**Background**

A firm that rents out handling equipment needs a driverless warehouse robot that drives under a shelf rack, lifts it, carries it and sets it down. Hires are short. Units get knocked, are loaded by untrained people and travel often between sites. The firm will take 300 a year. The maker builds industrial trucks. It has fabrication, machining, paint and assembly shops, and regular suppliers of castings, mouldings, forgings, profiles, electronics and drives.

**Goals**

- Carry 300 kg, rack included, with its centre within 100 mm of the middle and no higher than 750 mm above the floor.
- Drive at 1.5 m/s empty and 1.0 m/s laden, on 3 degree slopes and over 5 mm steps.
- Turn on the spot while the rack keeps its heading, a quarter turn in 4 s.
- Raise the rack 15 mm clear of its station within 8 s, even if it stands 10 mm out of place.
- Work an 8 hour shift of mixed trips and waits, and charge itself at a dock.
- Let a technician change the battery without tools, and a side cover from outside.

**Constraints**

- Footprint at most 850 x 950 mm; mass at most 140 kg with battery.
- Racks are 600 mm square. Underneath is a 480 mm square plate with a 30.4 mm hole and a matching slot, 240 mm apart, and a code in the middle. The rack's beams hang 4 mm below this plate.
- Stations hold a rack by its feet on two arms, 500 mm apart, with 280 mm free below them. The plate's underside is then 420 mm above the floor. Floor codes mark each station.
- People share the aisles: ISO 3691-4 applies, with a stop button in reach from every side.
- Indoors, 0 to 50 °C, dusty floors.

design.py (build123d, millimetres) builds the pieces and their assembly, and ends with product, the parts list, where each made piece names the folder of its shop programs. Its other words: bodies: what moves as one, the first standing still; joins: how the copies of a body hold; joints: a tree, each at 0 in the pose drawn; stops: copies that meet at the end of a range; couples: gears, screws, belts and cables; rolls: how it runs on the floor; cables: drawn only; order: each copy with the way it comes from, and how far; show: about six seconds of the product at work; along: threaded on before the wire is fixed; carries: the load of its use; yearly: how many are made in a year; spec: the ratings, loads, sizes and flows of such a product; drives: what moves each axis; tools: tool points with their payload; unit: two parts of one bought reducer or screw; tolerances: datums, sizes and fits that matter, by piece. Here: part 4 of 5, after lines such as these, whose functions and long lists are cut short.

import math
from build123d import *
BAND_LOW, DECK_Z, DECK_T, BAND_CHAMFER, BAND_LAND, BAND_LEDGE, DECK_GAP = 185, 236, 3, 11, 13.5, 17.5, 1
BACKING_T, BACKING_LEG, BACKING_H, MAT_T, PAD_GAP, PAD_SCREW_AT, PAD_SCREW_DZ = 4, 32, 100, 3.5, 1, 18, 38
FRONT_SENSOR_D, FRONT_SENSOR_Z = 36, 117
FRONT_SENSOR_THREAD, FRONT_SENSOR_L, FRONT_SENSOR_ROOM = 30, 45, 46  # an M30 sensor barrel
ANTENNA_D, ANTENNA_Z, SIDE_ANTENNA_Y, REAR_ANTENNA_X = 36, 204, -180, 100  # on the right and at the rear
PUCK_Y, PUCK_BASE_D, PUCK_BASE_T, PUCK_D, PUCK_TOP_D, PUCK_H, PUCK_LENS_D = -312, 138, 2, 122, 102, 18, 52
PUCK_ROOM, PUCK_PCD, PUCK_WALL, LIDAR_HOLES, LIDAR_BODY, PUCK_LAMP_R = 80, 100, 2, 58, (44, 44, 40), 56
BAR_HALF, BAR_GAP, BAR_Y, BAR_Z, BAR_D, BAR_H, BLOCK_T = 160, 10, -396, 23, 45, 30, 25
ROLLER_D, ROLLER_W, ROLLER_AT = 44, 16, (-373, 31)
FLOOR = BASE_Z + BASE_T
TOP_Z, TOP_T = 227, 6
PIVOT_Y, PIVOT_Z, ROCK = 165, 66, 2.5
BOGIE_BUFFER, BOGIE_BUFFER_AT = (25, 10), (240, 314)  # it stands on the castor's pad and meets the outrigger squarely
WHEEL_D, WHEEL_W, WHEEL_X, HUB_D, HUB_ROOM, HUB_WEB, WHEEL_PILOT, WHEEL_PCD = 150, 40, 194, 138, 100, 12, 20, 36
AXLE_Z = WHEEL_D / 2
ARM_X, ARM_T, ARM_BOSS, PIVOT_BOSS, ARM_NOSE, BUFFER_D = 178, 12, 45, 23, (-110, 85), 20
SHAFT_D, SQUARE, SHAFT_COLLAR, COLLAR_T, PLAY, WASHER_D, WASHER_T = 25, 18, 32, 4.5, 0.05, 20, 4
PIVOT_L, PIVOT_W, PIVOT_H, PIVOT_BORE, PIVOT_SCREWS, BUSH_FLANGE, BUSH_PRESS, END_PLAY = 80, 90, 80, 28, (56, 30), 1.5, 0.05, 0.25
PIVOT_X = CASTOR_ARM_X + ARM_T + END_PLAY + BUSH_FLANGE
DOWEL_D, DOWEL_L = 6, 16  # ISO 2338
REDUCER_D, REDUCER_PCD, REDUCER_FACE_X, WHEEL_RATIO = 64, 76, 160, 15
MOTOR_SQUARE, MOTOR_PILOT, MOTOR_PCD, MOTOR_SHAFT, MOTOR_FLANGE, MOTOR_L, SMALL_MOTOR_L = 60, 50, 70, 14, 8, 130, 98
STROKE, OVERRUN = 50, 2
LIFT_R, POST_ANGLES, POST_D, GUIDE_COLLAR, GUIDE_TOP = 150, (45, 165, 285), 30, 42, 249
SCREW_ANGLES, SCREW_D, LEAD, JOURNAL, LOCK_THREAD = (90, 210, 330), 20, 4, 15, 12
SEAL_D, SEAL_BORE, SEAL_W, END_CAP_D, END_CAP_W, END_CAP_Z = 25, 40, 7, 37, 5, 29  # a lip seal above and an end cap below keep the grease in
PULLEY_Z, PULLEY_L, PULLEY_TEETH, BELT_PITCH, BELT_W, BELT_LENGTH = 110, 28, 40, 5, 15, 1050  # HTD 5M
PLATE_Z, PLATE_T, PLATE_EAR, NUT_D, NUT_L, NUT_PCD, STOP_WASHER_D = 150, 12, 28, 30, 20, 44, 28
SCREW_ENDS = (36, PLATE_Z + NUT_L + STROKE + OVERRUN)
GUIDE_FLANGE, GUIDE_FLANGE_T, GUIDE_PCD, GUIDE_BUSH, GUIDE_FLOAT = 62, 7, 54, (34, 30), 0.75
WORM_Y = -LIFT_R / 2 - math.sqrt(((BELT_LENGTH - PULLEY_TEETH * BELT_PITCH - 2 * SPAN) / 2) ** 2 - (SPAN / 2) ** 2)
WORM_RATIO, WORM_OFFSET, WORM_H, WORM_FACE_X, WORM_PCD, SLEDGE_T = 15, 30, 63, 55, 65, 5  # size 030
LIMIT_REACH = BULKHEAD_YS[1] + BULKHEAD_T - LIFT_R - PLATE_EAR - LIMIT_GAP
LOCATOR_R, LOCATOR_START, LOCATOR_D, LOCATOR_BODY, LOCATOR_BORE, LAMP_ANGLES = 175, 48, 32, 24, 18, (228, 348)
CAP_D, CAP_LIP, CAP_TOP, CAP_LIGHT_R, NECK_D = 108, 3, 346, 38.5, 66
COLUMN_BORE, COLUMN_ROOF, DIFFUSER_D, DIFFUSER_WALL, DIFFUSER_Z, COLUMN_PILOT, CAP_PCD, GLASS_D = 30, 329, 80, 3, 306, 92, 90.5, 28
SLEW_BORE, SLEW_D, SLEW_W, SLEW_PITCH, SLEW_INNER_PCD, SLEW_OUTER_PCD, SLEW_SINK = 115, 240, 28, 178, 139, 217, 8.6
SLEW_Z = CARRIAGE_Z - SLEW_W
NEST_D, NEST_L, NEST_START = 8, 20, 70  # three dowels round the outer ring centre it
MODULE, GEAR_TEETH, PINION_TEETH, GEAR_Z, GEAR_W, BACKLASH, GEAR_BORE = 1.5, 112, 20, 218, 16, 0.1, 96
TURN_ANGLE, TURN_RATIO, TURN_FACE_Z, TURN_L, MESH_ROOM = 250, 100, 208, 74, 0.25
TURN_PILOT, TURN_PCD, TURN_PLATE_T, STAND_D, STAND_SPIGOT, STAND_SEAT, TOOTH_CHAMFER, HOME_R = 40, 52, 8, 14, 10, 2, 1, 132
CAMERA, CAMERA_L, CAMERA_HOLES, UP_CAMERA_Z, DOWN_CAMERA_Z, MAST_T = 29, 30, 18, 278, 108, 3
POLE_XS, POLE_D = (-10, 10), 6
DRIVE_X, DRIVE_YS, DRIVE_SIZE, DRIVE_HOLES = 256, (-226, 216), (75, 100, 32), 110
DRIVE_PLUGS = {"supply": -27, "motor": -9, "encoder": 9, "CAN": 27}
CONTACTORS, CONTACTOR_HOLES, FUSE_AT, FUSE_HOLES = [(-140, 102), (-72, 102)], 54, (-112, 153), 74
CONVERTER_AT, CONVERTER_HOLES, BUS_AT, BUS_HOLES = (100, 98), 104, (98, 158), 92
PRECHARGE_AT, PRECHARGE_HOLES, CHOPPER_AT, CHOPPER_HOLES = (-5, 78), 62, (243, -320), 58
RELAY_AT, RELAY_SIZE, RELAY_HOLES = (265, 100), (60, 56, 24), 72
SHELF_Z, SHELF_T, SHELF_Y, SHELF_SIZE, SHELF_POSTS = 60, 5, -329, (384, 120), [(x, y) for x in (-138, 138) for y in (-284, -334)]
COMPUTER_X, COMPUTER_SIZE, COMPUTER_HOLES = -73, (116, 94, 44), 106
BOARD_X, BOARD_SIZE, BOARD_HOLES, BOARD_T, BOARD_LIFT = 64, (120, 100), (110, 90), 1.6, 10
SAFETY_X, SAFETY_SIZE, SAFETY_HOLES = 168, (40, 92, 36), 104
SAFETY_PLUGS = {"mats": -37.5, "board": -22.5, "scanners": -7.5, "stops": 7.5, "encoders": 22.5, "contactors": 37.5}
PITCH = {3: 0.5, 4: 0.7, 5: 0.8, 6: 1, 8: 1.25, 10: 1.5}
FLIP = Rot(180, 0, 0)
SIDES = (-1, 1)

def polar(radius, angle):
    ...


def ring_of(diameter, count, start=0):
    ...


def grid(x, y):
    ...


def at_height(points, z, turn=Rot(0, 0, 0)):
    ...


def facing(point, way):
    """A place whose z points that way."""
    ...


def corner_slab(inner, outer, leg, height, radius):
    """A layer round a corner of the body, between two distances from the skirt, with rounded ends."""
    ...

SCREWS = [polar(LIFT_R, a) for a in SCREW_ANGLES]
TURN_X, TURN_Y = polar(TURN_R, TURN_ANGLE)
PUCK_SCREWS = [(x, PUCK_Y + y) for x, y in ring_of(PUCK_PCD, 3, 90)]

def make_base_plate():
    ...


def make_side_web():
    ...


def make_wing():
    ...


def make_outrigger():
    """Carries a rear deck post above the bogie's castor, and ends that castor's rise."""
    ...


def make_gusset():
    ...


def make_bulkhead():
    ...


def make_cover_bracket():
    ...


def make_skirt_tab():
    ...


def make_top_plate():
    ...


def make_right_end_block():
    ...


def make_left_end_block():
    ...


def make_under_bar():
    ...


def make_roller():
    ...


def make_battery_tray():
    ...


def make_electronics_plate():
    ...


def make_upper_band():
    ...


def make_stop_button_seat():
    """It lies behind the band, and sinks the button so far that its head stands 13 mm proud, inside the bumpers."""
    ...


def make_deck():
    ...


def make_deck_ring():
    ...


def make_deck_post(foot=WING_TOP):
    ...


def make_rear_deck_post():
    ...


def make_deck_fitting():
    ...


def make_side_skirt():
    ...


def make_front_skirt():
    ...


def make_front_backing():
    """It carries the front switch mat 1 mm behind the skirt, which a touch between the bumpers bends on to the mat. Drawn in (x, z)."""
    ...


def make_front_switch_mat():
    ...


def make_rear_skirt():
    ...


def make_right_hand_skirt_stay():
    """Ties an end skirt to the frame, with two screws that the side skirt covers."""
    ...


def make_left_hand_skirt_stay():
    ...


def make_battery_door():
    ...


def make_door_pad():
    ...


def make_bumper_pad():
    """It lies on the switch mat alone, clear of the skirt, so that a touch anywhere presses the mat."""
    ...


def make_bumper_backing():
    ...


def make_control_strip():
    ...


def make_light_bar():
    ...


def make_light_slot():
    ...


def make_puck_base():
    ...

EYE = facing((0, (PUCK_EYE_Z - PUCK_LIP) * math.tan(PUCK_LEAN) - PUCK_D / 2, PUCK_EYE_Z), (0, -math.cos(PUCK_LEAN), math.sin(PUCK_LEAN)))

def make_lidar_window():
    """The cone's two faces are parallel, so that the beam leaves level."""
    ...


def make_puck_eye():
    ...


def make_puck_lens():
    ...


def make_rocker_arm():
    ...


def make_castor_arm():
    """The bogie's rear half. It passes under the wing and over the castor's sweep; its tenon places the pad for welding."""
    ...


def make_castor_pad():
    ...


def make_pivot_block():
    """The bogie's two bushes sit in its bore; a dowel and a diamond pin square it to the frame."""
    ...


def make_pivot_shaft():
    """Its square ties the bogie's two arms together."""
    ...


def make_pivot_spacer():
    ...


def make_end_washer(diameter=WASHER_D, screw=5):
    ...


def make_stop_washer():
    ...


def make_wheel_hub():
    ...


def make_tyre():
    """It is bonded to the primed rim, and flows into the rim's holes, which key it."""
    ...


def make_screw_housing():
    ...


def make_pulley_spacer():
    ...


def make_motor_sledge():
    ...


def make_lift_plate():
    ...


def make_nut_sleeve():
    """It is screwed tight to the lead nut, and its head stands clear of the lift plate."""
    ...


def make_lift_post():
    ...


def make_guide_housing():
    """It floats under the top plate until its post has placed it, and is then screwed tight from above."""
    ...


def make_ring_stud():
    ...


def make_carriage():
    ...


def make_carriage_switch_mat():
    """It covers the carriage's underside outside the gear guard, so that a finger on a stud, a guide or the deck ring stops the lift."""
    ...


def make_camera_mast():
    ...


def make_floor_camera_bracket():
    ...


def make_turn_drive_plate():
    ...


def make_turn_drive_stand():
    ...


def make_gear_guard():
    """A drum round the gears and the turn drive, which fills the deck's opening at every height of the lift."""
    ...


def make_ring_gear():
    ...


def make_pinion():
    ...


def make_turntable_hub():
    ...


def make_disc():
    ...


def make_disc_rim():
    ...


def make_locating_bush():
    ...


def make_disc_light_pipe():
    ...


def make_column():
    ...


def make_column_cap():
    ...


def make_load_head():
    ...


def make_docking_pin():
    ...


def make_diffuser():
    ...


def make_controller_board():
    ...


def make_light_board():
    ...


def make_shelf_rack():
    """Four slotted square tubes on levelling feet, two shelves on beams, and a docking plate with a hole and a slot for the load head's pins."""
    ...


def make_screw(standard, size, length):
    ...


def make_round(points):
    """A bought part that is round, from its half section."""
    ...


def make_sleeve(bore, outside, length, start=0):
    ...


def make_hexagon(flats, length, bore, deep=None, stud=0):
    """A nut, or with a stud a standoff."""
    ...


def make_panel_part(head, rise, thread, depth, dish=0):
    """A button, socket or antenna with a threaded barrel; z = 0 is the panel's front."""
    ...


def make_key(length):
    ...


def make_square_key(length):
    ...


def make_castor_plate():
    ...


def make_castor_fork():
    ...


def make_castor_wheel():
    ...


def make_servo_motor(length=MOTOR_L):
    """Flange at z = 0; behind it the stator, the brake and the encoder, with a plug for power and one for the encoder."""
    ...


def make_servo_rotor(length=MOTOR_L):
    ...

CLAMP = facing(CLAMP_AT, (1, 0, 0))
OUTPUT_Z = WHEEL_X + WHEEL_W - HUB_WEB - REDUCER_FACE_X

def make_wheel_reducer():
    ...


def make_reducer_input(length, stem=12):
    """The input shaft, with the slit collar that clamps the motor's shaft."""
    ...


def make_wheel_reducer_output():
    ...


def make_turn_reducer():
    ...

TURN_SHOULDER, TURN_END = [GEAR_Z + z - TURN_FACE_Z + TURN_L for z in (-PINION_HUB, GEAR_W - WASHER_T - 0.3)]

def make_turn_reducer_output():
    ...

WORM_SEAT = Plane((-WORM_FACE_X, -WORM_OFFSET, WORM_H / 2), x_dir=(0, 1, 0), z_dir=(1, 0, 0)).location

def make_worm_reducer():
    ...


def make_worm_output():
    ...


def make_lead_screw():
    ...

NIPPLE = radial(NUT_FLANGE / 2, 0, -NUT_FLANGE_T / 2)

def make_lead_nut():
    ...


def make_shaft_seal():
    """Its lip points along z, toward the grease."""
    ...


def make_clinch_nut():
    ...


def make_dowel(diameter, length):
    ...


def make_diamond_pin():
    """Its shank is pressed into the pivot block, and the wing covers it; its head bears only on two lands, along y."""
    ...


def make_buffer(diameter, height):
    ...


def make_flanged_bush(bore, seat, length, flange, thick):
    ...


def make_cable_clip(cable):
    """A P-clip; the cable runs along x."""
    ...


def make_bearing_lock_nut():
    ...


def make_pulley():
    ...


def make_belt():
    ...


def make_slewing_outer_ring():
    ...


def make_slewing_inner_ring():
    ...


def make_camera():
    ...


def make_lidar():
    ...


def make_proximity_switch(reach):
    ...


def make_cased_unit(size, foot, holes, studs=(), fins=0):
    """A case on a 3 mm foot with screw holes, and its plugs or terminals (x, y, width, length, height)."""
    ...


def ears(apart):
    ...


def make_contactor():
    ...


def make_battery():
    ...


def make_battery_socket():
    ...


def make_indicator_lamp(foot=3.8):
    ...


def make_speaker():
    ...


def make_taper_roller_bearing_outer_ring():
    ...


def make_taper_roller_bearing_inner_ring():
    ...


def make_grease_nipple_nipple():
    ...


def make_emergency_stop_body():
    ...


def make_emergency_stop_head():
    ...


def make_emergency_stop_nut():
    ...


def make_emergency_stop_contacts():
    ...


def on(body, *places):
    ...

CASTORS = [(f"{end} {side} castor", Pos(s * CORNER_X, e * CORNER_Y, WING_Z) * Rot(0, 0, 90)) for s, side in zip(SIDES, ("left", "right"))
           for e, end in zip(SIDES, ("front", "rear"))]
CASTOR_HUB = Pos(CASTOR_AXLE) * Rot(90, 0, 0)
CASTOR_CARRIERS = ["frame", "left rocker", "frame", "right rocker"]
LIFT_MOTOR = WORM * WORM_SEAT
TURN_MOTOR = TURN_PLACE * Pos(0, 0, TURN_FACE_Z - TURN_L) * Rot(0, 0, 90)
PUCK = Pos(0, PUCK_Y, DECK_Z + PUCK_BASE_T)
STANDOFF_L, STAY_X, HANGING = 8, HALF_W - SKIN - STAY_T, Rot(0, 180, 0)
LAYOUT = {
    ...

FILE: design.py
    "Lidar window": on("frame", PUCK),
    "Puck screw": on("frame", *at_height(PUCK_SCREWS, DECK_Z - DECK_T, FLIP)),
    "Puck lens": on("frame", PUCK * Pos(0, 0, PUCK_H - 2)),
    "Puck eye": on("frame", PUCK * EYE * Pos(0, 0, -PUCK_WALL - 0.1)),
    "Puck lamp": on("frame", Pos(0, PUCK_Y - PUCK_LAMP_R, DECK_Z - DECK_T - 1)),

    "Shelf rack": on("turntable", Pos(0, 0, 0)),
}
LAYOUT["End screw, thread lock"] = [(body, place * Pos(0, 0, WASHER_T)) for body, place in LAYOUT["End washer"]]
LAYOUT["Stop washer screw, thread lock"] = [(body, place * Pos(0, 0, WASHER_T)) for body, place in LAYOUT["Stop washer"]]

CAP, SUNK, BUTTON, SET = "ISO4762", "ISO10642", "ISO7380", "ISO4026"
SCREW_SIZES = {
    "Post stud": (SET, 6, 20),
    "Castor screw, thread lock": (CAP, 8, 12),
    "Bar screw": (CAP, 5, 30),
    "Block screw": (CAP, 6, 25),
    "Pivot screw": (CAP, 8, 25),
    "End screw, thread lock": (SUNK, 5, 16),
    "Reducer screw": (CAP, 5, 16),
    "Motor screw": (CAP, 5, 16),
    "Wheel screw": (CAP, 6, 16),
    "Housing screw": (SUNK, 5, 16),
    "Pulley set screw": (SET, 5, 10),
    "Worm screw": (SUNK, 6, 12),
    "Sledge screw, thread lock": (BUTTON, 5, 16),
    "Tension screw": (CAP, 5, 25),
    "Nut screw, thread lock": (CAP, 4, 20),
    "Post screw, thread lock": (CAP, 8, 25),
    "Top plate screw": (SUNK, 4, 10),
    "Guide screw, thread lock": (BUTTON, 4, 12),
    "Stud screw": (CAP, 5, 20),
    "Stop washer screw, thread lock": (SUNK, 6, 16),
    "Guard screw, nylon patch": (CAP, 4, 12),
    "Turn plate screw": (SUNK, 4, 16),
    "Stand screw": (SUNK, 6, 65),
    "Slewing ring screw": (CAP, 8, 30),
    "Gear screw": (CAP, 8, 25),
    "Hub screw": (CAP, 8, 25),
    "Disc screw": (SUNK, 6, 16),
    "Rim screw": (SUNK, 5, 20),
    "Column screw": (CAP, 8, 25),
    "Cap screw, thread lock": (CAP, 4, 8),
    "Load head screw, thread lock": (CAP, 8, 30),
    "Camera screw": (CAP, 3, 8),
    "Mast screw, thread lock": (CAP, 4, 8),
    "Power part screw, thread lock": (CAP, 4, 8),
    "Drive screw, thread lock": (CAP, 4, 8),
    "Socket screw": (CAP, 4, 8),
    "Tray screw": (SUNK, 4, 10),
    "Plate screw, thread lock": (CAP, 4, 12),
    "Computer screw, thread lock": (CAP, 4, 8),
    "Board screw": (BUTTON, 3, 6),
    "Cover screw, thread lock": (BUTTON, 5, 8),
    "Bumper screw, thread lock": (BUTTON, 4, 6),
    "Stay screw, thread lock": (BUTTON, 4, 10),
    "Tab screw, thread lock": (SUNK, 5, 10),
    "Backing screw, thread lock": (SUNK, 5, 10),
    "Seat screw, thread lock": (BUTTON, 3, 8),
    "Strip screw": (BUTTON, 3, 8),
    "Deck screw": (BUTTON, 6, 12),
    "Lidar screw": (SUNK, 3, 10),
    "Puck screw": (SUNK, 3, 8),
    "Clamp screw": (CAP, 4, 12),
}


def copies(name, shape=None):
    shape = shape or make_screw(*SCREW_SIZES[name])
    return [place * shape for _, place in LAYOUT[name]]


if __name__ == "__main__":
    assembly = Compound(children=[
        *copies("Base plate", make_base_plate()),  # Base plate
        *copies("Side web", make_side_web()),  # Side web
        *copies("Bulkhead", make_bulkhead()),  # Bulkhead
        *copies("Wing", make_wing()),  # Wing
        *copies("Outrigger", make_outrigger()),  # Outrigger
        *copies("Gusset", make_gusset()),  # Gusset
        *copies("Cover bracket", make_cover_bracket()),  # Cover bracket
        *copies("Skirt tab", make_skirt_tab()),  # Skirt tab
        *copies("Post stud"),  # Post stud
        *copies("Deck post", make_deck_post()),  # Deck post
        *copies("Rear deck post", make_rear_deck_post()),  # Rear deck post
        *copies("Castor plate", make_castor_plate()),  # Castor plate
        *copies("Castor fork", make_castor_fork()),  # Castor fork
        *copies("Castor wheel", make_castor_wheel()),  # Castor wheel
        *copies("Castor screw, thread lock"),  # Castor screw, thread lock
        *copies("Under-bar", make_under_bar()),  # Under-bar
        *copies("Left end block", make_left_end_block()),  # Left end block
        *copies("Right end block", make_right_end_block()),  # Right end block
        *copies("Bar screw"),  # Bar screw
        *copies("Block screw"),  # Block screw
        *copies("Threshold roller", make_roller()),  # Threshold roller
        *copies("Roller screw", make_round([(0, -29), (8, -29, 0.6), (8, -16), (10, -16), (10, 0), (16, 0), (16, 7, 0.8), (5.5, 7),
                                            (5.5, 3), (0, 3)])),  # Roller screw
        *copies("Pivot block", make_pivot_block()),  # Pivot block
        *copies("Pivot bush", make_flanged_bush(SHAFT_D, PIVOT_BORE, 15, 35, BUSH_FLANGE)),  # Pivot bush
        *copies("Pivot screw"),  # Pivot screw
        *copies("Dowel", make_dowel(DOWEL_D, DOWEL_L)),  # Dowel
        *copies("Diamond pin", make_diamond_pin()),  # Diamond pin
        *copies("Rocker arm", make_rocker_arm()),  # Rocker arm
        *copies("Castor arm", make_castor_arm()),  # Castor arm
        *copies("Castor pad", make_castor_pad()),  # Castor pad
        *copies("Pivot shaft", make_pivot_shaft()),  # Pivot shaft
        *copies("Pivot spacer", make_pivot_spacer()),  # Pivot spacer
        *copies("End washer", make_end_washer()),  # End washer
        *copies("Rocker buffer", make_buffer(BUFFER_D, 18)),  # Rocker buffer
        *copies("Bogie buffer", make_buffer(*BOGIE_BUFFER)),  # Bogie buffer
        *copies("Wheel reducer", make_wheel_reducer()),  # Wheel reducer
        *copies("Wheel reducer input", make_reducer_input(46)),  # Wheel reducer input
        *copies("Wheel reducer output", make_wheel_reducer_output()),  # Wheel reducer output
        *copies("Reducer screw"),  # Reducer screw
        *copies("Servo motor", make_servo_motor()),  # Servo motor
        *copies("Servo rotor", make_servo_rotor()),  # Servo rotor
        *copies("Clamp screw"),  # Clamp screw
        *copies("Motor screw"),  # Motor screw
        *copies("Wheel hub", make_wheel_hub()),  # Wheel hub
        *copies("Tyre", make_tyre()),  # Tyre
        *copies("Wheel screw"),  # Wheel screw
        *copies("Screw housing", make_screw_housing()),  # Screw housing
        *copies("Housing screw"),  # Housing screw
        *copies("Taper bearing cup", make_taper_roller_bearing_outer_ring()),  # Taper bearing cup
        *copies("Taper bearing cone", make_taper_roller_bearing_inner_ring()),  # Taper bearing cone
        *copies("Shaft seal", make_shaft_seal()),  # Shaft seal
        *copies("End cap", make_round([(0, 0), (END_CAP_D, 0), (END_CAP_D, END_CAP_W, 0.4), (33, END_CAP_W), (33, 1.5), (0, 1.5)])),  # End cap
        *copies("Lead screw", make_lead_screw()),  # Lead screw
        *copies("Bearing lock nut", make_bearing_lock_nut()),  # Bearing lock nut
        *copies("Pulley spacer", make_pulley_spacer()),  # Pulley spacer
        *copies("Pulley", make_pulley()),  # Pulley
        *copies("Pulley key", make_key(20)),  # Pulley key
        *copies("Pulley set screw"),  # Pulley set screw
        *copies("Lift belt", make_belt()),  # Lift belt
        *copies("Motor sledge", make_motor_sledge()),  # Motor sledge
        *copies("Worm reducer", make_worm_reducer()),  # Worm reducer
        *copies("Worm shaft", make_reducer_input(WORM_FACE_X + 33, 20)),  # Worm shaft
        *copies("Worm output", make_worm_output()),  # Worm output
        *copies("Worm screw"),  # Worm screw
        *copies("Sledge screw, thread lock"),  # Sledge screw, thread lock
        *copies("Tension screw"),  # Tension screw
        *copies("Lead nut", make_lead_nut()),  # Lead nut
        *copies("Grease nipple", make_grease_nipple_nipple()),  # Grease nipple
        *copies("Stop washer", make_stop_washer()),  # Stop washer
        *copies("Stop washer screw, thread lock"),  # Stop washer screw, thread lock
        *copies("Gear guard", make_gear_guard()),  # Gear guard
        *copies("Guard screw, nylon patch"),  # Guard screw, nylon patch
        *copies("Lift plate", make_lift_plate()),  # Lift plate
        *copies("Nut sleeve", make_nut_sleeve()),  # Nut sleeve
        *copies("Nut screw, thread lock"),  # Nut screw, thread lock
        *copies("Lift post", make_lift_post()),  # Lift post
        *copies("Post screw, thread lock"),  # Post screw, thread lock
        *copies("Top plate", make_top_plate()),  # Top plate
        *copies("Top plate screw"),  # Top plate screw
        *copies("Guide housing", make_guide_housing()),  # Guide housing
        *copies("Guide bush", make_round([(POST_D, 0, 0.4), (GUIDE_BUSH[0] + BUSH_PRESS, 0, 0.5), (GUIDE_BUSH[0] + BUSH_PRESS, GUIDE_BUSH[1], 0.5),
                                          (POST_D, GUIDE_BUSH[1], 0.4)])),  # Guide bush
        *copies("Guide screw, thread lock"),  # Guide screw, thread lock
        *copies("Ring stud", make_ring_stud()),  # Ring stud
        *copies("Stud screw"),  # Stud screw
        *copies("Lift limit switch", make_proximity_switch(LIMIT_REACH)),  # Lift limit switch
        *copies("Turn reducer", make_turn_reducer()),  # Turn reducer
        *copies("Turn reducer input", make_reducer_input(46)),  # Turn reducer input
        *copies("Turn reducer output", make_turn_reducer_output()),  # Turn reducer output
        *copies("Turn motor", make_servo_motor(SMALL_MOTOR_L)),  # Turn motor
        *copies("Turn rotor", make_servo_rotor(SMALL_MOTOR_L)),  # Turn rotor
        *copies("Turn drive plate", make_turn_drive_plate()),  # Turn drive plate
        *copies("Turn plate screw"),  # Turn plate screw
        *copies("Turn drive stand", make_turn_drive_stand()),  # Turn drive stand
        *copies("Stand screw"),  # Stand screw
        *copies("Pinion", make_pinion()),  # Pinion
        *copies("Pinion key", make_square_key(16)),  # Pinion key
        *copies("Carriage", make_carriage()),  # Carriage
        *copies("Carriage switch mat", make_carriage_switch_mat()),  # Carriage switch mat
        *copies("Nest dowel", make_dowel(NEST_D, NEST_L)),  # Nest dowel
        *copies("Slewing outer ring", make_slewing_outer_ring()),  # Slewing outer ring
        *copies("Slewing inner ring", make_slewing_inner_ring()),  # Slewing inner ring
        *copies("Slewing ring screw"),  # Slewing ring screw
        *copies("Ring gear", make_ring_gear()),  # Ring gear
        *copies("Gear screw"),  # Gear screw
        *copies("Home switch", make_proximity_switch(12)),  # Home switch
        *copies("Home magnet", make_round([(0, 0), (6, 0, 0.2), (6, 3, 0.2), (0, 3)])),  # Home magnet
        *copies("Disc LED ring", make_sleeve(2 * LOCATOR_R - 10, 2 * LOCATOR_R + 10, 2)),  # Disc LED ring
        *copies("Turntable hub", make_turntable_hub()),  # Turntable hub
        *copies("Hub screw"),  # Hub screw
        *copies("Disc", make_disc()),  # Disc
        *copies("Disc screw"),  # Disc screw
        *copies("Disc rim", make_disc_rim()),  # Disc rim
        *copies("Rim screw"),  # Rim screw
        *copies("Locating bush", make_locating_bush()),  # Locating bush
        *copies("Disc light pipe", make_disc_light_pipe()),  # Disc light pipe
        *copies("Column", make_column()),  # Column
        *copies("Column screw"),  # Column screw
        *copies("Diffuser", make_diffuser()),  # Diffuser
        *copies("Column cap", make_column_cap()),  # Column cap
        *copies("Cap screw, thread lock"),  # Cap screw, thread lock
        *copies("Cap light pipe", make_panel_part(5, 1.8, 3, CAP_TOP - 3 - COLUMN_ROOF - 0.5)),  # Cap light pipe
        *copies("Load head", make_load_head()),  # Load head
        *copies("Load head screw, thread lock"),  # Load head screw, thread lock
        *copies("Docking pin", make_docking_pin()),  # Docking pin
        *copies("Camera window", make_round([(0, 0), (GLASS_D, 0), (GLASS_D, 2), (0, 2)])),  # Camera window
        *copies("Camera mast", make_camera_mast()),  # Camera mast
        *copies("Floor camera bracket", make_floor_camera_bracket()),  # Floor camera bracket
        *copies("Code camera", make_camera()),  # Code camera
        *copies("Camera screw"),  # Camera screw
        *copies("Mast screw, thread lock"),  # Mast screw, thread lock
        *copies("Camera ring light", make_sleeve(26.2, 52, 12)),  # Camera ring light
        *copies("Contactor", make_contactor()),  # Contactor
        *copies("Main fuse", make_cased_unit((62, 26, 26), (FUSE_HOLES + 12, 14), ears(FUSE_HOLES), [(x, 0, 10, 10, 4) for x in (-17, 17)])),  # Main fuse
        *copies("Converter", make_cased_unit((92, 46, 30), (CONVERTER_HOLES + 12, 30), ears(CONVERTER_HOLES), fins=8)),  # Converter
        *copies("Distribution block", make_cased_unit((80, 28, 26), (BUS_HOLES + 12, 14), ears(BUS_HOLES),
                                                      [(x, 0, 9, 22, 6) for x in range(-30, 31, 12)])),  # Distribution block
        *copies("Precharge relay", make_cased_unit((50, 28, 26), (PRECHARGE_HOLES + 12, 14), ears(PRECHARGE_HOLES),
                                                   [(x, 0, 10, 10, 4) for x in (-14, 14)])),  # Precharge relay
        *copies("Power lead clip", make_cable_clip(7)),  # Power lead clip
        *copies("Encoder lead clip", make_cable_clip(5)),  # Encoder lead clip
        *copies("Charge relay", make_cased_unit(RELAY_SIZE, (RELAY_HOLES + 12, 14), ears(RELAY_HOLES))),  # Charge relay
        *copies("Brake chopper", make_cased_unit((44, 40, 40), (CHOPPER_HOLES + 12, 14), ears(CHOPPER_HOLES), fins=4)),  # Brake chopper
        *copies("Power part screw, thread lock"),  # Power part screw, thread lock
        *copies("Servo drive", make_cased_unit(DRIVE_SIZE, (DRIVE_SIZE[0], DRIVE_HOLES + 10), grid(50, DRIVE_HOLES),
                                               [(x, 0, 15, 16, 13) for x in DRIVE_PLUGS.values()])),  # Servo drive
        *copies("Drive screw, thread lock"),  # Drive screw, thread lock
        *copies("Battery socket", make_battery_socket()),  # Battery socket
        *copies("Battery contact", make_round([(0, -28), (POLE_D, -28, 1.5), (POLE_D, 14), (0, 14)])),  # Battery contact
        *copies("Socket screw"),  # Socket screw
        *copies("Battery tray", make_battery_tray()),  # Battery tray
        *copies("Tray screw"),  # Tray screw
        *copies("Battery", make_battery()),  # Battery
        *copies("Plate standoff", make_hexagon(7, SHELF_Z - FLOOR, 4, 10, 8)),  # Plate standoff
        *copies("Electronics plate", make_electronics_plate()),  # Electronics plate
        *copies("Plate screw, thread lock"),  # Plate screw, thread lock
        *copies("Navigation computer", make_cased_unit(COMPUTER_SIZE, (COMPUTER_SIZE[0] - 16, COMPUTER_HOLES + 10),
                                                       grid(80, COMPUTER_HOLES), fins=11)),  # Navigation computer
        *copies("Safety controller", make_cased_unit(SAFETY_SIZE, (14, SAFETY_HOLES + 12), [(y, x) for x, y in ears(SAFETY_HOLES)],
                                                     [(0, y, 32, 10, 8) for y in SAFETY_PLUGS.values()])),  # Safety controller
        *copies("Computer screw, thread lock"),  # Computer screw, thread lock
        *copies("Board standoff", make_hexagon(5.5, BOARD_LIFT, 3, 7, 6)),  # Board standoff
        *copies("Controller board", make_controller_board()),  # Controller board
        *copies("Board screw"),  # Board screw
        *copies("Front backing", make_front_backing()),  # Front backing
        *copies("Backing screw, thread lock"),  # Backing screw, thread lock
        *copies("Front switch mat", make_front_switch_mat()),  # Front switch mat
        *copies("Front skirt", make_front_skirt()),  # Front skirt
        *copies("Front sensor", make_panel_part(FRONT_SENSOR_D, 2, FRONT_SENSOR_THREAD, FRONT_SENSOR_L)),  # Front sensor
        *copies("Panel nut M30", make_hexagon(36, 5, FRONT_SENSOR_THREAD)),  # Panel nut M30
        *copies("Rear skirt", make_rear_skirt()),  # Rear skirt
        *copies("Side skirt", make_side_skirt()),  # Side skirt
        *copies("Cover screw, thread lock"),  # Cover screw, thread lock
        *copies("Bumper backing", make_bumper_backing()),  # Bumper backing
        *copies("Bumper switch mat", corner_slab(BACKING_T, BACKING_T + MAT_T, BACKING_LEG - 2, BACKING_H - 4, 6)),  # Bumper switch mat
        *copies("Bumper pad", make_bumper_pad()),  # Bumper pad
        *copies("Bumper screw, thread lock"),  # Bumper screw, thread lock
        *copies("Right-hand skirt stay", make_right_hand_skirt_stay()),  # Right-hand skirt stay
        *copies("Left-hand skirt stay", make_left_hand_skirt_stay()),  # Left-hand skirt stay
        *copies("Stay screw, thread lock"),  # Stay screw, thread lock
        *copies("Tab screw, thread lock"),  # Tab screw, thread lock
        *copies("Stop button seat", make_stop_button_seat()),  # Stop button seat
        *copies("Seat screw, thread lock"),  # Seat screw, thread lock
        *copies("Stop button", make_emergency_stop_body()),  # Stop button
        *copies("Stop button head", make_emergency_stop_head()),  # Stop button head
        *copies("Stop button nut", make_emergency_stop_nut()),  # Stop button nut
        *copies("Stop button contacts", make_emergency_stop_contacts()),  # Stop button contacts
        *copies("Charge socket", make_panel_part(20, 8, 16, 20, 6)),  # Charge socket
        *copies("Service socket", make_panel_part(20, 8, 16, 20, 6)),  # Service socket
        *copies("Charging contact", make_round([(6, -20), (16, -20), (16, 0), (36, 0), (36, 6, 1), (6, 6)])),  # Charging contact
        *copies("Charging pad", make_round([(0, -24), (6, -24), (6, 6), (28, 6), (28, 9, 1), (0, 9)])),  # Charging pad
        *copies("Antenna", make_panel_part(ANTENNA_D, 2, 16, 12)),  # Antenna
        *copies("Panel nut M16", make_hexagon(19, 3, 16)),  # Panel nut M16
        *copies("Obstacle sensor", make_panel_part(19, 2, 16, 24, 0.6)),  # Obstacle sensor
        *copies("Battery door", make_battery_door()),  # Battery door
        *copies("Door pad", make_door_pad()),  # Door pad
        *copies("Door screw", make_round([(0, -10), (5, -10, 0.5), (5, 0), (10, 0), (10, 7.5), (20, 7.5), (20, 11.5, 0.5), (0, 11.5)])),  # Door screw
        *copies("Upper band", make_upper_band()),  # Upper band
        *copies("Control strip", make_control_strip()),  # Control strip
        *copies("Strip nut", make_clinch_nut()),  # Strip nut
        *copies("Strip screw"),  # Strip screw
        *copies("Light bar", make_light_bar()),  # Light bar
        *copies("Light slot", make_light_slot()),  # Light slot
        *copies("Light standoff", make_sleeve(3, 4.2, STANDOFF_L)),  # Light standoff
        *copies("Light board", make_light_board()),  # Light board
        *copies("Power button", make_panel_part(19, 1.5, 16, 26, 0.6)),  # Power button
        *copies("Panel button", make_panel_part(14, 1.5, 12, 20, 0.6)),  # Panel button
        *copies("Panel nut M12", make_hexagon(14, 3, 12)),  # Panel nut M12
        *copies("Dock receiver", make_panel_part(9.5, 1, 8, 20, 0.6)),  # Dock receiver
        *copies("Panel nut M8", make_hexagon(11, 3, 8)),  # Panel nut M8
        *copies("Status LED", make_indicator_lamp()),  # Status LED
        *copies("Speaker", make_speaker()),  # Speaker
        *copies("Deck", make_deck()),  # Deck
        *copies("Deck ring", make_deck_ring()),  # Deck ring
        *copies("Deck fitting", make_deck_fitting()),  # Deck fitting
        *copies("Deck screw"),  # Deck screw
        *copies("Lidar", make_lidar()),  # Lidar
        *copies("Lidar screw"),  # Lidar screw
        *copies("Puck base", make_puck_base()),  # Puck base
        *copies("Puck nut", make_clinch_nut()),  # Puck nut
        *copies("Lidar window", make_lidar_window()),  # Lidar window
        *copies("Puck screw"),  # Puck screw
        *copies("Puck lens", make_puck_lens()),  # Puck lens
        *copies("Puck eye", make_puck_eye()),  # Puck eye
        *copies("Puck lamp", make_indicator_lamp(12)),  # Puck lamp
        *copies("Shelf rack", make_shelf_rack()),  # Shelf rack
        *copies("End screw, thread lock"),  # End screw, thread lock
    ])


# ======== The product

def named(name, *numbers):
    """The names of those copies of a piece, or of all."""
    return [f"{name}-{k}" for k in numbers or range(1, len(LAYOUT[name]) + 1)]


def span(name, first, count):
    return named(name, *range(first, first + count))


def made(name, material, finish, **more):
    return {name: {"folder": name.lower().replace(" ", "_").replace("-", "_"), "material": material, "finish": finish, **more}}


def bought(name, what, material, finish, grams, *threads, **more):
    return {name: {"bought": what, "material": material, "finish": finish, "grams": grams, **({"threads": list(threads)} if threads else {}), **more}}


def thread(size, start, end, male=False, pitch=None, at=(0, 0), place=Pos(0, 0, 0)):
    ends = [list((place * Pos(*at, z)).position) for z in (start, end)]
    return {"male": male, "d": size, "pitch": pitch or PITCH[size], "from": ends[0], "to": ends[1]}


def threads(size, points, start, end, place=Pos(0, 0, 0)):
    return [thread(size, start, end, at=point, place=place) for point in points]


STEEL, STRONG, TURNING, ALLOY, SHEET_ALLOY = "mild steel S235", "structural steel S355", "free-cutting steel 11SMnPb30", "aluminium 6061-T6", "aluminium 5052-H32"
BLUE, FRAME, BLACK, GUNMETAL, RACK_GREY, GLOW = "#566c88 paint", "#26282b paint", "#303134 paint", "#4b4e54 anodised aluminium", "#47484c paint", "#2a8cff plastic"
ANODISED = "#27282b anodised aluminium"
MOTOR_THREADS = threads(5, ring_of(MOTOR_PCD, 4, 45), 0, 10)
CLAMP_THREAD = thread(4, -3.25, -14, place=CLAMP)
CASTOR = "twin-wheel AGV swivel castor 95 x 38 polyurethane, plate 72 x 72, 250 kg"
SERVO = "brushless servo motor 60 mm, 48 V 400 W, 1.27 N m, 3000 rpm, with 1.5 N m holding brake and two-channel safety encoder"
SMALL_SERVO = "brushless servo motor 60 mm, 48 V 200 W, 0.64 N m, 3000 rpm, with 0.4 N m brake and absolute encoder"
WHEEL_REDUCER = "planetary wheel reducer size 64, 15:1, 44 N m, sealed flange output with bearings for 2.5 kN"
TURN_REDUCER = "planetary reducer size 60, 100:1, 30 N m, sealed"
WORM_REDUCER = "worm reducer size 030, 15:1, 18 N m, sealed"
LEAD_SCREW = "lead screw Tr20 x 4, ends machined, with bronze flange nut"
TAPER = "taper roller bearing 30202, 15 x 35 x 11.75"
SLEWING = "bolted crossed roller bearing 115 x 240 x 28, static 135 kN"
STOP = "emergency stop button 16 mm, 30 mm head, twist release, 2 NC"
MAT = "self-adhesive contact switch mat {}, closes at 30 N, monitored through its 8k2 end resistor, 24 V"
BLIND_MATE = "blind-mate battery socket 60 V 75 A with two power pins, and charge and signal pins"
CONTACT = "charging contact 60 V 40 A, copper pad in an M16 insulating bush"

PIECES = {
    **{k: v for name in ("Base plate", "Side web", "Bulkhead", "Gusset", "Cover bracket", "Skirt tab")
       for k, v in made(name, STEEL, FRAME).items()},
    **made("Wing", STRONG, FRAME),
    **made("Outrigger", STRONG, FRAME),
    **made("Top plate", ALLOY, ANODISED),
    **made("Deck post", ALLOY, "aluminium"),
    **made("Rear deck post", ALLOY, "aluminium"),
    **made("Under-bar", ALLOY, BLACK),
    **made("Left end block", STEEL, BLACK),
    **made("Right end block", STEEL, BLACK),
    **made("Threshold roller", "acetal (POM)", "black plastic"),
    **made("Pivot block", ALLOY, ANODISED),
    **made("Rocker arm", STRONG, "blackened steel"),
    **made("Castor arm", STRONG, FRAME),
    **made("Castor pad", STRONG, FRAME),
    **made("Pivot shaft", "alloy steel 42CrMo4", "ground steel"),
    **made("Pivot spacer", TURNING, "zinc steel"),
    **made("End washer", TURNING, "blackened steel"),
    **made("Wheel hub", ALLOY, ANODISED),
    **made("Tyre", "TPU", "#202022 rubber"),
    **made("Screw housing", ALLOY, "aluminium"),
    **made("Pulley spacer", TURNING, "blackened steel"),
    **made("Motor sledge", STEEL, "zinc steel"),
    **made("Lift plate", STRONG, "zinc steel"),
    **made("Nut sleeve", TURNING, "blackened steel"),
    **made("Lift post", "alloy steel 42CrMo4", "chrome"),
    **made("Guide housing", ALLOY, GUNMETAL),
    **made("Ring stud", TURNING, "blackened steel"),
    **made("Stop washer", TURNING, "blackened steel"),
    **made("Gear guard", "ABS", "#26272a plastic"),
    **made("Turn drive plate", STEEL, "zinc steel"),
    **made("Turn drive stand", ALLOY, "aluminium"),
    **made("Pinion", "alloy steel 42CrMo4", "blackened steel"),
    **made("Ring gear", "alloy steel 42CrMo4", "blackened steel"),
    **made("Carriage", ALLOY, ANODISED),
    **made("Turntable hub", ALLOY, ANODISED),
    **made("Disc", ALLOY, "#45484e anodised aluminium"),
    **made("Disc rim", ALLOY, "#6884a8 paint"),
    **made("Locating bush", "stainless steel 303", "stainless steel"),
    **made("Disc light pipe", "acrylic", GLOW),
    **made("Column", ALLOY, "#62656b anodised aluminium"),
    **made("Column cap", ALLOY, "#1c2230 anodised aluminium"),
    **made("Load head", ALLOY, ANODISED),
    **made("Docking pin", "alloy steel 42CrMo4", "blackened steel"),
    **made("Diffuser", "acrylic", "#1d4f8c plastic"),
    **made("Camera mast", STEEL, "zinc steel"),
    **made("Floor camera bracket", STEEL, "zinc steel"),
    **made("Battery tray", STEEL, "zinc steel"),
    **made("Electronics plate", SHEET_ALLOY, "aluminium"),
    **made("Controller board", "FR4", "green"),
    **made("Light board", "FR4", "green"),
    **{k: v for name in ("Front skirt", "Front backing", "Rear skirt", "Side skirt", "Battery door") for k, v in made(name, SHEET_ALLOY, BLUE).items()},
    **made("Upper band", "aluminium 6063-T6", "#617997 paint"),
    **made("Stop button seat", ALLOY, "#f2c200 paint"),
    **made("Deck", SHEET_ALLOY, "#5f728c paint"),
    **made("Deck ring", SHEET_ALLOY, ANODISED),
    **made("Deck fitting", "stainless steel 303", "stainless steel"),
    **made("Door pad", "foam", "black foam"),
    **made("Right-hand skirt stay", SHEET_ALLOY, "aluminium"),
    **made("Left-hand skirt stay", SHEET_ALLOY, "aluminium"),
    **made("Bumper pad", "rubber EPDM", "#2c2c2d rubber"),
    **made("Bumper backing", STEEL, "zinc steel"),
    **made("Control strip", "acrylic", "#2a2b2e plastic"),
    **made("Light bar", "acrylic", GLOW),
    **made("Light slot", "acrylic", GLOW),
    **made("Puck base", SHEET_ALLOY, "#6d7888 paint"),
    **made("Lidar window", "acrylic", "#35373c plastic"),
    **made("Puck lens", "acrylic", "#1f6fd0 plastic"),
    **made("Puck eye", "acrylic", GLOW),

    **{name: {"bought": f"{standard} M{size}x{length}", "finish": "blackened steel"} for name, (standard, size, length) in SCREW_SIZES.items()},
    "Strip nut": {"bought": "CLINCH M3"}, "Light standoff": {"bought": "STANDOFF M3x8"}, "Home magnet": {"bought": "MAGNET 6x3"},
    "Puck nut": {"bought": "CLINCH M3"}, "Dowel": {"bought": f"ISO2338 {DOWEL_D}x{DOWEL_L}"}, "Nest dowel": {"bought": f"ISO2338 {NEST_D}x{NEST_L}"},
    **bought("Status LED", "blue indicator lamp 3 mm with resistor and leads, 24 V", "PC", GLOW, 0.1),
    **bought("Shelf rack", "steel shelf rack 600 x 600 on levelling feet, with docking plate", "steel", RACK_GREY, 30000, prop=True),
    **bought("Castor plate", CASTOR, "steel", "blackened steel", 320),
    **bought("Castor fork", CASTOR, "steel", "blackened steel", 340),
    **bought("Castor wheel", CASTOR, "polyurethane", "#252527 rubber", 520),
    **bought("Roller screw", "shoulder screw 10 x 16, M8", "steel", "blackened steel", 24, thread(8, -29, -16, True)),
    **bought("Pivot bush", "flanged composite bush 25 x 28 x 16.5, flange 35", "steel with bronze and PTFE lining", "tin-plated steel", 21),
    **bought("Guide bush", "wrapped composite bush 30 x 34 x 30", "steel with bronze and PTFE lining", "tin-plated steel", 45),
    **bought("Rocker buffer", "rubber buffer 20 x 18 with stud M6 x 10", "rubber", "black rubber", 14, thread(6, -10, 0, True)),
    **bought("Bogie buffer", "rubber buffer 25 x 10 with stud M6 x 10", "rubber", "black rubber", 15, thread(6, -10, 0, True)),
    **bought("Diamond pin", "diamond locating pin, hardened, head 6 g6 x 8, shank 10 p6 x 8", "steel", "ground steel", 6),
    **bought("Servo motor", SERVO, "aluminium", "#1e1f21 paint", 1450),
    **bought("Servo rotor", SERVO, "steel", "bright steel", 400),

    **bought("Turn motor", SMALL_SERVO, "aluminium", "#1e1f21 paint", 1050),
    **bought("Turn rotor", SMALL_SERVO, "steel", "bright steel", 280),
    **bought("Wheel reducer", WHEEL_REDUCER, "steel", "grey steel", 800, *MOTOR_THREADS),
    **bought("Wheel reducer input", WHEEL_REDUCER, "steel", "bright steel", 130, CLAMP_THREAD),
    **bought("Wheel reducer output", WHEEL_REDUCER, "steel", "bright steel", 380, *threads(6, ring_of(WHEEL_PCD, 6), OUTPUT_Z, OUTPUT_Z - 13)),
    **bought("Turn reducer", TURN_REDUCER, "steel", "grey steel", 720, *MOTOR_THREADS, *threads(4, ring_of(TURN_PCD, 4, 45), TURN_L, TURN_L - 9)),
    **bought("Turn reducer input", TURN_REDUCER, "steel", "bright steel", 130, CLAMP_THREAD),
    **bought("Turn reducer output", TURN_REDUCER, "steel", "bright steel", 330, thread(5, TURN_END, TURN_END - 13)),
    **bought("Worm reducer", WORM_REDUCER, "aluminium", "#3a62a0 paint", 800, *threads(5, ring_of(MOTOR_PCD, 4, 45), 0, 10, WORM_SEAT),
             *threads(6, ring_of(WORM_PCD, 4, 45), 0, 10)),
    **bought("Worm shaft", WORM_REDUCER, "steel", "bright steel", 230, CLAMP_THREAD),
    **bought("Worm output", WORM_REDUCER, "steel", "bright steel", 340),
    **bought("Lead screw", LEAD_SCREW, "steel C45", "bright steel", 320, thread(SCREW_D, PULLEY_Z + PULLEY_L, SCREW_ENDS[1], True, LEAD),
             thread(JOURNAL, SCREW_ENDS[0], SCREW_ENDS[0] + LOCK_THREAD, True, 1),
             thread(6, SCREW_ENDS[1], SCREW_ENDS[1] - 14)),
    **bought("Lead nut", LEAD_SCREW, "bronze", "bronze", 235, thread(SCREW_D, -10, NUT_L, False, LEAD), *threads(4, ring_of(NUT_PCD, 4, 45), 0, -10),
             thread(6, 0, -8, place=NIPPLE)),
    **bought("Grease nipple", "grease nipple M6, DIN 71412 A, straight", "steel", "zinc steel", 3, thread(6, -5.5, 0, True)),
    **bought("Shaft seal", "rotary shaft seal 25 x 40 x 7, type A, nbr", "rubber NBR", "black rubber", 9),
    **bought("End cap", "rubber-covered sealing end cap 37 x 5", "rubber NBR", "black rubber", 8),
    **bought("Taper bearing cup", TAPER, "bearing steel 100Cr6", "ground steel", 16),
    **bought("Taper bearing cone", TAPER, "bearing steel 100Cr6", "ground steel", 34),
    **bought("Bearing lock nut", "self-locking bearing nut KM2, M15 x 1", "steel", "bright steel", 10, thread(JOURNAL, 0, 5, False, 1)),
    **bought("Pulley", "timing pulley HTD 5M, 40 teeth, 15 mm belt, bore 15, keyway", "aluminium 6061", "aluminium", 176,
             thread(5, 0, -12.5, place=facing((0, 20, 4), (0, 1, 0)))),
    **bought("Pulley key", "parallel key 5 x 5 x 20", "steel C45", "bright steel", 4),
    **bought("Pinion key", "parallel key 5 x 5 x 16, square ends", "steel C45", "bright steel", 3),
    **bought("Lift belt", "timing belt HTD 5M, 5 mm pitch, 15 wide, endless, 1050 long, 210 teeth", "rubber", "black rubber", 55, flexible=True),
    **bought("Slewing outer ring", SLEWING, "bearing steel", "blackened steel", 3971),
    **bought("Slewing inner ring", SLEWING, "bearing steel", "ground steel", 2829, *threads(8, ring_of(SLEW_INNER_PCD, 12), SLEW_W, 0)),
    **bought("Lift limit switch", "inductive proximity switch M8, 24 V, 2 mm, NC", "brass", "nickel", 15, thread(8, -12, LIMIT_REACH, True, 1)),
    **bought("Home switch", "Hall proximity switch M8, 24 V", "brass", "nickel", 15, thread(8, -12, 12, True, 1)),
    **bought("Disc LED ring", "self-adhesive LED ring 360 mm, blue, 24 V 3 W", "FR4", GLOW, 30),
    **bought("Camera ring light", "self-adhesive LED ring light 52 mm, 5 V 1 W", "PC", "white plastic", 20),
    **bought("Cap light pipe", "light pipe 3 mm with a 5 mm head", "PC", GLOW, 0.2),
    **bought("Camera window", "glass window 28 x 2", "glass", "clear", 3),
    **bought("Code camera", "code-reading camera 29 x 29 with lens and light, USB, 5 V 2 W", "aluminium", "#1e1f21 paint", 80,
             *[thread(3, 0, -7, place=facing((s * CAMERA_HOLES / 2, CAMERA / 2, CAMERA_L / 2), (0, 1, 0))) for s in SIDES]),
    **bought("Lidar", "2D navigation lidar 270 degrees, 25 m, Ethernet, with a warning output, 24 V 4 W", "PC", "black plastic", 130,
             *threads(3, ears(LIDAR_HOLES), 0, -6)),
    **bought("Front sensor", "3D time-of-flight safety sensor M30, 110 x 60 degrees, 3 m, PL d, three switched fields, two self-testing outputs, 24 V 4 W",
             "aluminium", "#2178cc plastic", 110, thread(FRONT_SENSOR_THREAD, -FRONT_SENSOR_L, 0, True, 1.5)),
    **bought("Panel nut M30", "panel nut M30 x 1.5", "brass", "nickel", 17, thread(FRONT_SENSOR_THREAD, 0, 5, False, 1.5)),
    **bought("Obstacle sensor", "time-of-flight area sensor M16, 2 m, with two self-testing outputs, 24 V 1 W", "brass", "#23252a paint", 30,
             thread(16, -24, 0, True, 1)),
    **bought("Safety controller", "dual-channel safety controller, PL d, with safe speed from two encoders, 24 monitored inputs and 12 outputs of 2 A, 24 V 4 W",
             "PA6", "yellow plastic", 240),
    **bought("Precharge relay", "precharge relay with a 22 ohm 25 W resistor, 80 V, coil 24 V 1 W", "PA6", "black plastic", 70),
    **bought("Charge relay", "charge relay 80 V 40 A with a 30 A fuse for the dock and a 10 A fuse for the socket, coil 24 V 2 W", "PA6", "black plastic", 150),
    **bought("Brake chopper", "brake chopper for a 48 V bus, opens at 60 V, with a 5 ohm 50 W resistor", "aluminium", "aluminium", 160),
    **{k: v for name, size in (("Power lead clip", 7), ("Encoder lead clip", 5))
       for k, v in bought(name, f"nylon P-clip {size} mm, for M4", "PA6", "black plastic", 1).items()},
    **bought("Contactor", "DC contactor 100 A with a mirror contact, coil 24 V 2 W", "PA6", "black plastic", 190),
    **bought("Main fuse", "fuse 60 A 80 V in a covered holder", "PA6", "#b02a20 plastic", 70),
    **bought("Converter", "DC-DC converter 48 V to 24 V 120 W, fused", "aluminium", "aluminium", 260),
    **bought("Distribution block", "two-pole distribution block 80 A with four slow 15 A fuses", "PA6", "grey plastic", 160),
    **bought("Servo drive", "servo drive 48 V, 12 A, 36 A peak, CANopen, with a quick-stop input, two-channel safe torque off, an encoder repeat output "
             "and a brake output that has its own supply pin", "aluminium", "#1e1f21 paint", 320),
    **bought("Navigation computer", "fanless navigation computer with IMU and Wi-Fi, 24 V 25 W", "aluminium", "#55585e paint", 650),
    **bought("Battery", "lithium iron phosphate battery 51.2 V 25 Ah, with protection board, thermistor, charge contactor, wake input and an auxiliary pin fused at 5 A", "steel", "#2f4f7f paint", 14500),
    **bought("Battery socket", BLIND_MATE, "PA6", "#d2691e plastic", 40),
    **bought("Battery contact", BLIND_MATE, "copper", "copper", 10),
    **bought("Plate standoff", "hexagon standoff M4 x 30, male 8", "brass", "nickel", 10, thread(4, -8, 0, True), thread(4, 30, 20)),
    **bought("Board standoff", "hexagon standoff M3 x 10, male 6", "brass", "nickel", 2, thread(3, -6, 0, True), thread(3, 10, 3)),
    **bought("Bumper switch mat", MAT.format("190 x 96 x 3.5"), "rubber EPDM", "black rubber", 70),
    **bought("Front switch mat", MAT.format("444 x 112 x 3.5"), "rubber EPDM", "black rubber", 185),
    **bought("Carriage switch mat", MAT.format("3.5 thick, cut to a 364 ring"), "rubber EPDM", "black rubber", 200),
    **bought("Stop button", STOP, "PA6", "black plastic", 5, thread(16, -9.5, -0.5, True, 1)),
    **bought("Stop button head", STOP, "PA6", "red plastic", 6),
    **bought("Stop button nut", STOP, "PA6", "grey plastic", 1.5, thread(16, -5.9, -2.1, False, 1)),
    **bought("Stop button contacts", STOP, "PA6", "grey plastic", 5),
    **bought("Charge socket", "panel socket M16 for the hand charger, 60 V 10 A", "brass", "nickel", 25, thread(16, -20, 0, True, 1)),
    **bought("Service socket", "panel socket M16, Ethernet", "brass", "nickel", 25, thread(16, -20, 0, True, 1)),
    **bought("Charging contact", CONTACT, "PA6", "black plastic", 12, thread(16, -20, 0, True, 1)),
    **bought("Charging pad", CONTACT, "copper", "copper", 30),
    **bought("Antenna", "flat dual-band Wi-Fi antenna 36 mm, stud M16", "ABS", "black plastic", 15, thread(16, -12, 0, True, 1)),
    **bought("Power button", "panel push button 16 mm, latching, two poles, blue lamp, 24 V", "brass", "#23252a paint", 16, thread(16, -26, 0, True, 1)),
    **bought("Panel button", "panel push button 12 mm, momentary, 24 V", "brass", "#23252a paint", 8, thread(12, -20, 0, True, 1)),
    **bought("Dock receiver", "infrared receiver M8, 24 V", "brass", "#23252a paint", 6, thread(8, -20, 0, True, 1)),
    **{k: v for size in (16, 12, 8) for k, v in bought(f"Panel nut M{size}", f"panel nut M{size} x 1", "brass", "nickel", size / 8,
                                                       thread(size, 0, 3, False, 1)).items()},
    **bought("Speaker", "self-adhesive boxed warning sounder 42 x 24, 24 V 1 W", "ABS", "black plastic", 10),
    **bought("Puck lamp", "high-brightness blue lamp 3 mm on a 12 mm board with resistor and leads, 24 V", "PC", GLOW, 0.3),
    **bought("Door screw", "knurled thumb screw M5 x 10, with collar, head 20 x 11.5", "steel", "blackened steel", 15, thread(5, -10, 0, True)),
}


def hinge(name, carrier, at, axis, **more):
    return {"name": name, "type": "hinge", "on": carrier, "moves": name, "at": list(at), "axis": list(axis), **more}


X, Y, Z = (1, 0, 0), (0, 1, 0), (0, 0, 1)
LEFT_RIGHT = list(zip(SIDES, ("left", "right"), (1, 2)))
JOINTS = [
    *[joint for s, side, _ in LEFT_RIGHT for joint in (
        hinge(f"{side} rocker", "frame", (s * PIVOT_X, PIVOT_Y, PIVOT_Z), X, range=[-ROCK, ROCK]),
        hinge(f"{side} wheel", f"{side} rocker", (s * (WHEEL_X + WHEEL_W / 2), 0, AXLE_Z), X),
        hinge(f"{side} rotor", f"{side} rocker", (s * REDUCER_FACE_X, 0, AXLE_Z), X),
        hinge(f"{side} roller", "frame", (s * (BAR_HALF + BLOCK_T + ROLLER_W / 2), *ROLLER_AT), X))],
    *[joint for (name, place), carrier in zip(CASTORS, CASTOR_CARRIERS) for joint in (
        hinge(name, carrier, place.position, Z),
        hinge(f"{name} wheel", name, (place * CASTOR_HUB).position, X))],
    {"name": "lift", "type": "slide", "on": "frame", "moves": "lift", "at": [0, 0, TOP_Z], "axis": list(Z), "range": [-OVERRUN, STROKE + OVERRUN]},
    *[hinge(f"lead screw {k + 1}", "frame", (x, y, PULLEY_Z), Z) for k, (x, y) in enumerate(SCREWS)],
    hinge("lift pulley", "frame", (0, WORM_Y, PULLEY_Z), Z),
    hinge("lift rotor", "frame", LIFT_MOTOR.position, X),
    hinge("turntable", "lift", (0, 0, SLEW_Z + SLEW_W / 2), Z),
    hinge("pinion", "lift", (TURN_X, TURN_Y, GEAR_Z), Z),
    hinge("turn rotor", "lift", TURN_MOTOR.position, Z),
]


def joined(how, a, b):
    """Joins copy by copy; the shorter list is spread evenly over the longer."""
    count = max(len(a), len(b))
    return [[a[k * len(a) // count], b[k * len(b) // count], how] for k in range(count)]


JOINS = [
    # MAG fillet welds
    *joined("weld", named("Side web") + named("Bulkhead"), ["Base plate-1"]), *[[a, b, "weld"] for a in named("Bulkhead") for b in named("Side web")],
    *[join for name in ("Wing", "Outrigger", "Gusset") for join in joined("weld", named(name), named("Side web"))],
    *[join for name in ("Gusset", "Cover bracket") for join in joined("weld", named(name), named("Wing"))],
    *joined("weld", named("Skirt tab", 1, 3, 4, 5, 7, 8), named("Wing")), *joined("weld", named("Skirt tab", 2, 6), named("Outrigger")),
    *joined("weld", span("Skirt tab", 9, 2), ["Base plate-1"]),
    *joined("weld", named("Castor pad"), named("Castor arm")),
    ["Shelf rack-1", "Load head-1", "rests"], *joined("press", named("Docking pin"), ["Load head-1"]),
    *joined("press", named("Pivot bush"), named("Pivot block")),
    *joined("press", named("Guide bush"), named("Guide housing")),
    *joined("press", named("Dowel", 1, 2) + named("Diamond pin"), named("Pivot block") * 2),
    ["Dowel-3", "Column-1", "press"], *joined("press", named("Nest dowel"), ["Carriage-1"]),
    *joined("press", named("Shaft seal") + named("End cap"), named("Screw housing") * 2),
    *joined("press", named("Taper bearing cup"), named("Screw housing") * 2), *joined("press", named("Taper bearing cone"), named("Lead screw") * 2),
    *joined("press", named("Locating bush"), ["Disc-1"]),
    *joined("press", named("Strip nut") + named("Light standoff"), ["Upper band-1"]), *joined("press", named("Puck nut"), ["Puck base-1"]),  # self-clinching
    ["Camera ring light-1", "Code camera-2", "glue"],
    *joined("overmould", named("Tyre"), named("Wheel hub")),
    *joined("clamp", named("Wheel reducer input") + ["Worm shaft-1", "Turn reducer input-1"], named("Servo rotor") + ["Turn rotor-1"]),
    *joined("glue", named("Bumper pad"), named("Bumper switch mat")), *joined("glue", named("Bumper switch mat"), named("Bumper backing")),
    ["Front switch mat-1", "Front backing-1", "glue"], ["Carriage switch mat-1", "Carriage-1", "glue"],
    *joined("glue", named("Disc light pipe"), named("Locating bush", 4, 6)),
    *joined("glue", ["Light bar-1", "Light slot-1", "Status LED-1"], ["Control strip-1"]),
    *joined("glue", ["Puck lens-1", "Puck eye-1"], ["Lidar window-1"]), ["Lidar window-1", "Puck base-1", "glue"], ["Puck lamp-1", "Deck-1", "glue"],
    ["Camera window-1", "Load head-1", "glue"],
    ["Home magnet-1", "Turntable hub-1", "glue"],
    *joined("glue", named("Cap light pipe"), ["Column cap-1"]),
    ["Disc LED ring-1", "Carriage-1", "glue"], ["Speaker-1", "Upper band-1", "glue"], *joined("glue", named("Door pad"), ["Battery door-1"]),
    ["Diffuser-1", "Column-1", "glue"],
]


# ---- Order of assembly

ABOVE, BELOW, AHEAD, ASTERN, LEFTWARD, RIGHTWARD = (0, 0, 1), (0, 0, -1), (0, -1, 0), (0, 1, 0), (-1, 0, 0), (1, 0, 0)


def put(what, way=None, travel=300, **more):
    return [{"put": [what] if isinstance(what, str) else what, **({"from": list(way), "travel": travel} if way else {}), **more}]


def axial(name, *numbers, travel=None, back=False):
    """Copies that come in along their own axis: one step for each direction."""
    ways = {}
    for copy in named(name, *numbers):
        axis = Plane(LAYOUT[name][int(copy.rpartition("-")[2]) - 1][1]).z_dir * (-1 if back else 1)
        ways.setdefault(tuple(round(v, 6) + 0.0 for v in axis), []).append(copy)
    return [step for way, names in ways.items() for step in put(names, way, travel or (SCREW_SIZES[name][2] + 4 if name in SCREW_SIZES else 40))]


def run_of(name, first, count, **more):
    return axial(name, *range(first, first + count), **more)


def group(name, *steps):
    return [{"group": name, "steps": [step for some in steps for step in some]}]


def side_steps(s, side, n):
    """One side: pivot block, castor arm, drive unit, shaft and wheel."""
    out, back = [s, 0, 0], [-s, 0, 0]
    return [
        *group(f"{side} pivot", put(f"Pivot block-{n}"), run_of("Pivot bush", 2 * n - 1, 2),
               put([f"Dowel-{n}", f"Diamond pin-{n}"], ABOVE, 20)),
        *put(f"@{side} pivot", BELOW, 150), *run_of("Pivot screw", 4 * n - 3, 4),
        *group(f"{side} castor arm", put(f"Castor arm-{n}"), put(f"Castor pad-{n}", ABOVE, 20), put(f"Bogie buffer-{n}", ABOVE, 20)),
        *put(f"@{side} castor arm", BELOW, 150),
        *group(f"{side} drive", put([f"Wheel reducer{part}-{n}" for part in ("", " input", " output")]),
               put([f"Servo motor-{n}", f"Servo rotor-{n}"], back, 60), run_of("Motor screw", 4 * n - 3, 4),
               axial("Clamp screw", n, travel=45), put(f"Rocker arm-{n}", out, 80),
               put(span("Reducer screw", 8 * n - 7, 2), path=[[-s * 20, 0, 0], [0, 40, 0]]),
               run_of("Reducer screw", 8 * n - 5, 6), put(f"Pivot spacer-{n}", out, 30)),
        *put(f"@{side} drive", path=[[-s * 30, 0, 0], [0, 0, 300]]),
        *put(f"Pivot shaft-{n}", out, 220),
        *axial("Stop washer", n + 3, travel=20), *axial("Stop washer screw, thread lock", n + 3), *put(f"Rocker buffer-{n}", out, 25),
        *group(f"{side} tyre", put(f"Wheel hub-{n}"), put(f"Tyre-{n}", in_place="poured")),  # injection moulded on to the hub
        *put(f"@{side} tyre", path=[[s * 35, 0, 0], [0, 0, -200]]), *run_of("Wheel screw", 6 * n - 5, 6),
    ]


def screw_unit_steps(n):
    """Both cups and the seal are pressed to their shoulders in the bare housing. The screw is then pressed through the upper cone, which a sleeve backs from below."""
    screw = group(f"screw {n}", put(f"Lead screw-{n}"), put(f"Pulley key-{n}", X, 20), put(f"Pulley-{n}", BELOW, 120), axial("Pulley set screw", n),
                  put(f"Pulley spacer-{n}", BELOW, 90))
    return group(f"screw unit {n}", put(f"Screw housing-{n}"), put(f"Taper bearing cup-{n}", BELOW, 40), put(f"Taper bearing cup-{n + 3}", ABOVE, 30),
                 put(f"Taper bearing cone-{n + 3}", ABOVE, 30), put(f"Shaft seal-{n}", ABOVE, 20), screw, put(f"@screw {n}", ABOVE, 90),
                 put(f"Taper bearing cone-{n}", BELOW, 40), put(f"Bearing lock nut-{n}", BELOW, 40), put(f"End cap-{n}", BELOW, 20)) + put(f"@screw unit {n}", ABOVE, 250)


def bumper_steps(n):
    way = (*polar(1, 90 * n - 45), 0)
    return group(f"bumper {n}", put(f"Bumper backing-{n}"), put(f"Bumper switch mat-{n}", way, 60),
                 put(f"Bumper pad-{n}", way, 60)) + put(f"@bumper {n}", way, 80)


def stay_steps(n):
    way = 3 - 2 * n
    return put(f"Right-hand skirt stay-{n}", (-way, 0, 0), 20) + put(f"Left-hand skirt stay-{n}", (way, 0, 0), 20) + run_of("Stay screw, thread lock",
            4 * n - 3, 4)


ORDER = [
    *put("Base plate-1"), *put(named("Side web"), ABOVE), *put(named("Bulkhead"), ABOVE),
    *[step for s, _, n in LEFT_RIGHT for step in put([f"Wing-{n}", f"Outrigger-{n}"], [s, 0, 0], 200) + put(named("Gusset", 2 * n - 1, 2 * n), [s, 0, 0], 200)],
    *put(named("Cover bracket") + named("Skirt tab", 2, 6, 9, 10), ABOVE, 150), *put(named("Skirt tab", 1, 3, 4, 5, 7, 8), BELOW, 150),
    *axial("Post stud"), *put(named("Deck post") + named("Rear deck post"), ABOVE, 120),
    *[step for s, side, n in LEFT_RIGHT for step in side_steps(s, side, n)],
    *[step for n in range(1, 5) for step in put([f"Castor {part}-{n}" for part in ("plate", "fork", "wheel")], BELOW, 150)],
    *axial("Castor screw, thread lock"),
    *group("under-bar", put("Under-bar-1"), put("Left end block-1", [-1, 0, 0], 30), put("Right end block-1", X, 30), axial("Bar screw"),
           axial("Threshold roller"), axial("Roller screw")),
    *put("@under-bar", AHEAD, 120), *axial("Block screw"),
    *group("floor camera", put("Floor camera bracket-1"), put("Code camera-1", AHEAD, 40), axial("Camera screw", 1, 2)), *put("@floor camera", ABOVE),
    *axial("Mast screw, thread lock", 1, 2),
    *put(["Battery socket-1"] + named("Battery contact"), path=[[0, -32, 0], [0, 0, 200]]), *axial("Socket screw"),
    *put(named("Contactor") + ["Main fuse-1", "Converter-1", "Distribution block-1", "Precharge relay-1", "Brake chopper-1"], ABOVE),
    *put(["Power lead clip-1", "Encoder lead clip-1"], ABOVE), *put("Charge relay-1", RIGHTWARD, 60), *axial("Power part screw, thread lock"),
    *put(named("Servo drive"), ABOVE, 150), *axial("Drive screw, thread lock"), *put("Battery tray-1", ASTERN, 220), *axial("Tray screw"),
    *[step for n in (1, 2, 3) for step in screw_unit_steps(n)], *axial("Housing screw"),
    *group("lift drive", put(["Worm reducer-1", "Worm shaft-1", "Worm output-1"]), put("Motor sledge-1", BELOW, 60), axial("Worm screw"),
           put(["Servo motor-3", "Servo rotor-3"], [-1, 0, 0], 60),
           run_of("Motor screw", 9, 4), axial("Clamp screw", 3, travel=45), put("Pulley key-4", X, 20), put("Pulley-4", ABOVE, 50),
           axial("Pulley set screw", 4)),
    *put("@lift drive", ABOVE),
    # The screws are timed while each still turns by itself: its nut is held with the nipple to its window, and the screw is turned until the flange meets
    # a depth gauge across the bulkheads. The belt then goes on to the nearest tooth, which is 0.1 mm of lift, and the three heights are gauged again.
    *put(named("Lead nut"), ABOVE, 100), *axial("Grease nipple", travel=8),
    *put("Lift belt-1", in_place="wound"),  # an endless belt, laid over the pulleys while the sledge is slid in
    # The tension screw sets the belt to 300 N, 145 Hz on a long span, so that it stays taut when the base gives under the rated load.
    *put("Tension screw-1", path=[[0, -60, 0], [0, 0, 300]]), *axial("Sledge screw, thread lock"),
    *axial("Lift limit switch", back=True), *axial("Panel nut M8", 1, 2, 4, 5, travel=20), *put(named("Plate standoff"), path=[[0, 0, 40], [0, -200, 0]]),
    *group("electronics", put("Electronics plate-1"), put(["Navigation computer-1", "Safety controller-1"] + named("Board standoff"), ABOVE, 30),
           axial("Computer screw, thread lock"), put("Controller board-1", ABOVE, 30), run_of("Board screw", 1, 4)),
    *put("@electronics", path=[[0, 0, 60], [0, -150, 0]]), *axial("Plate screw, thread lock"),
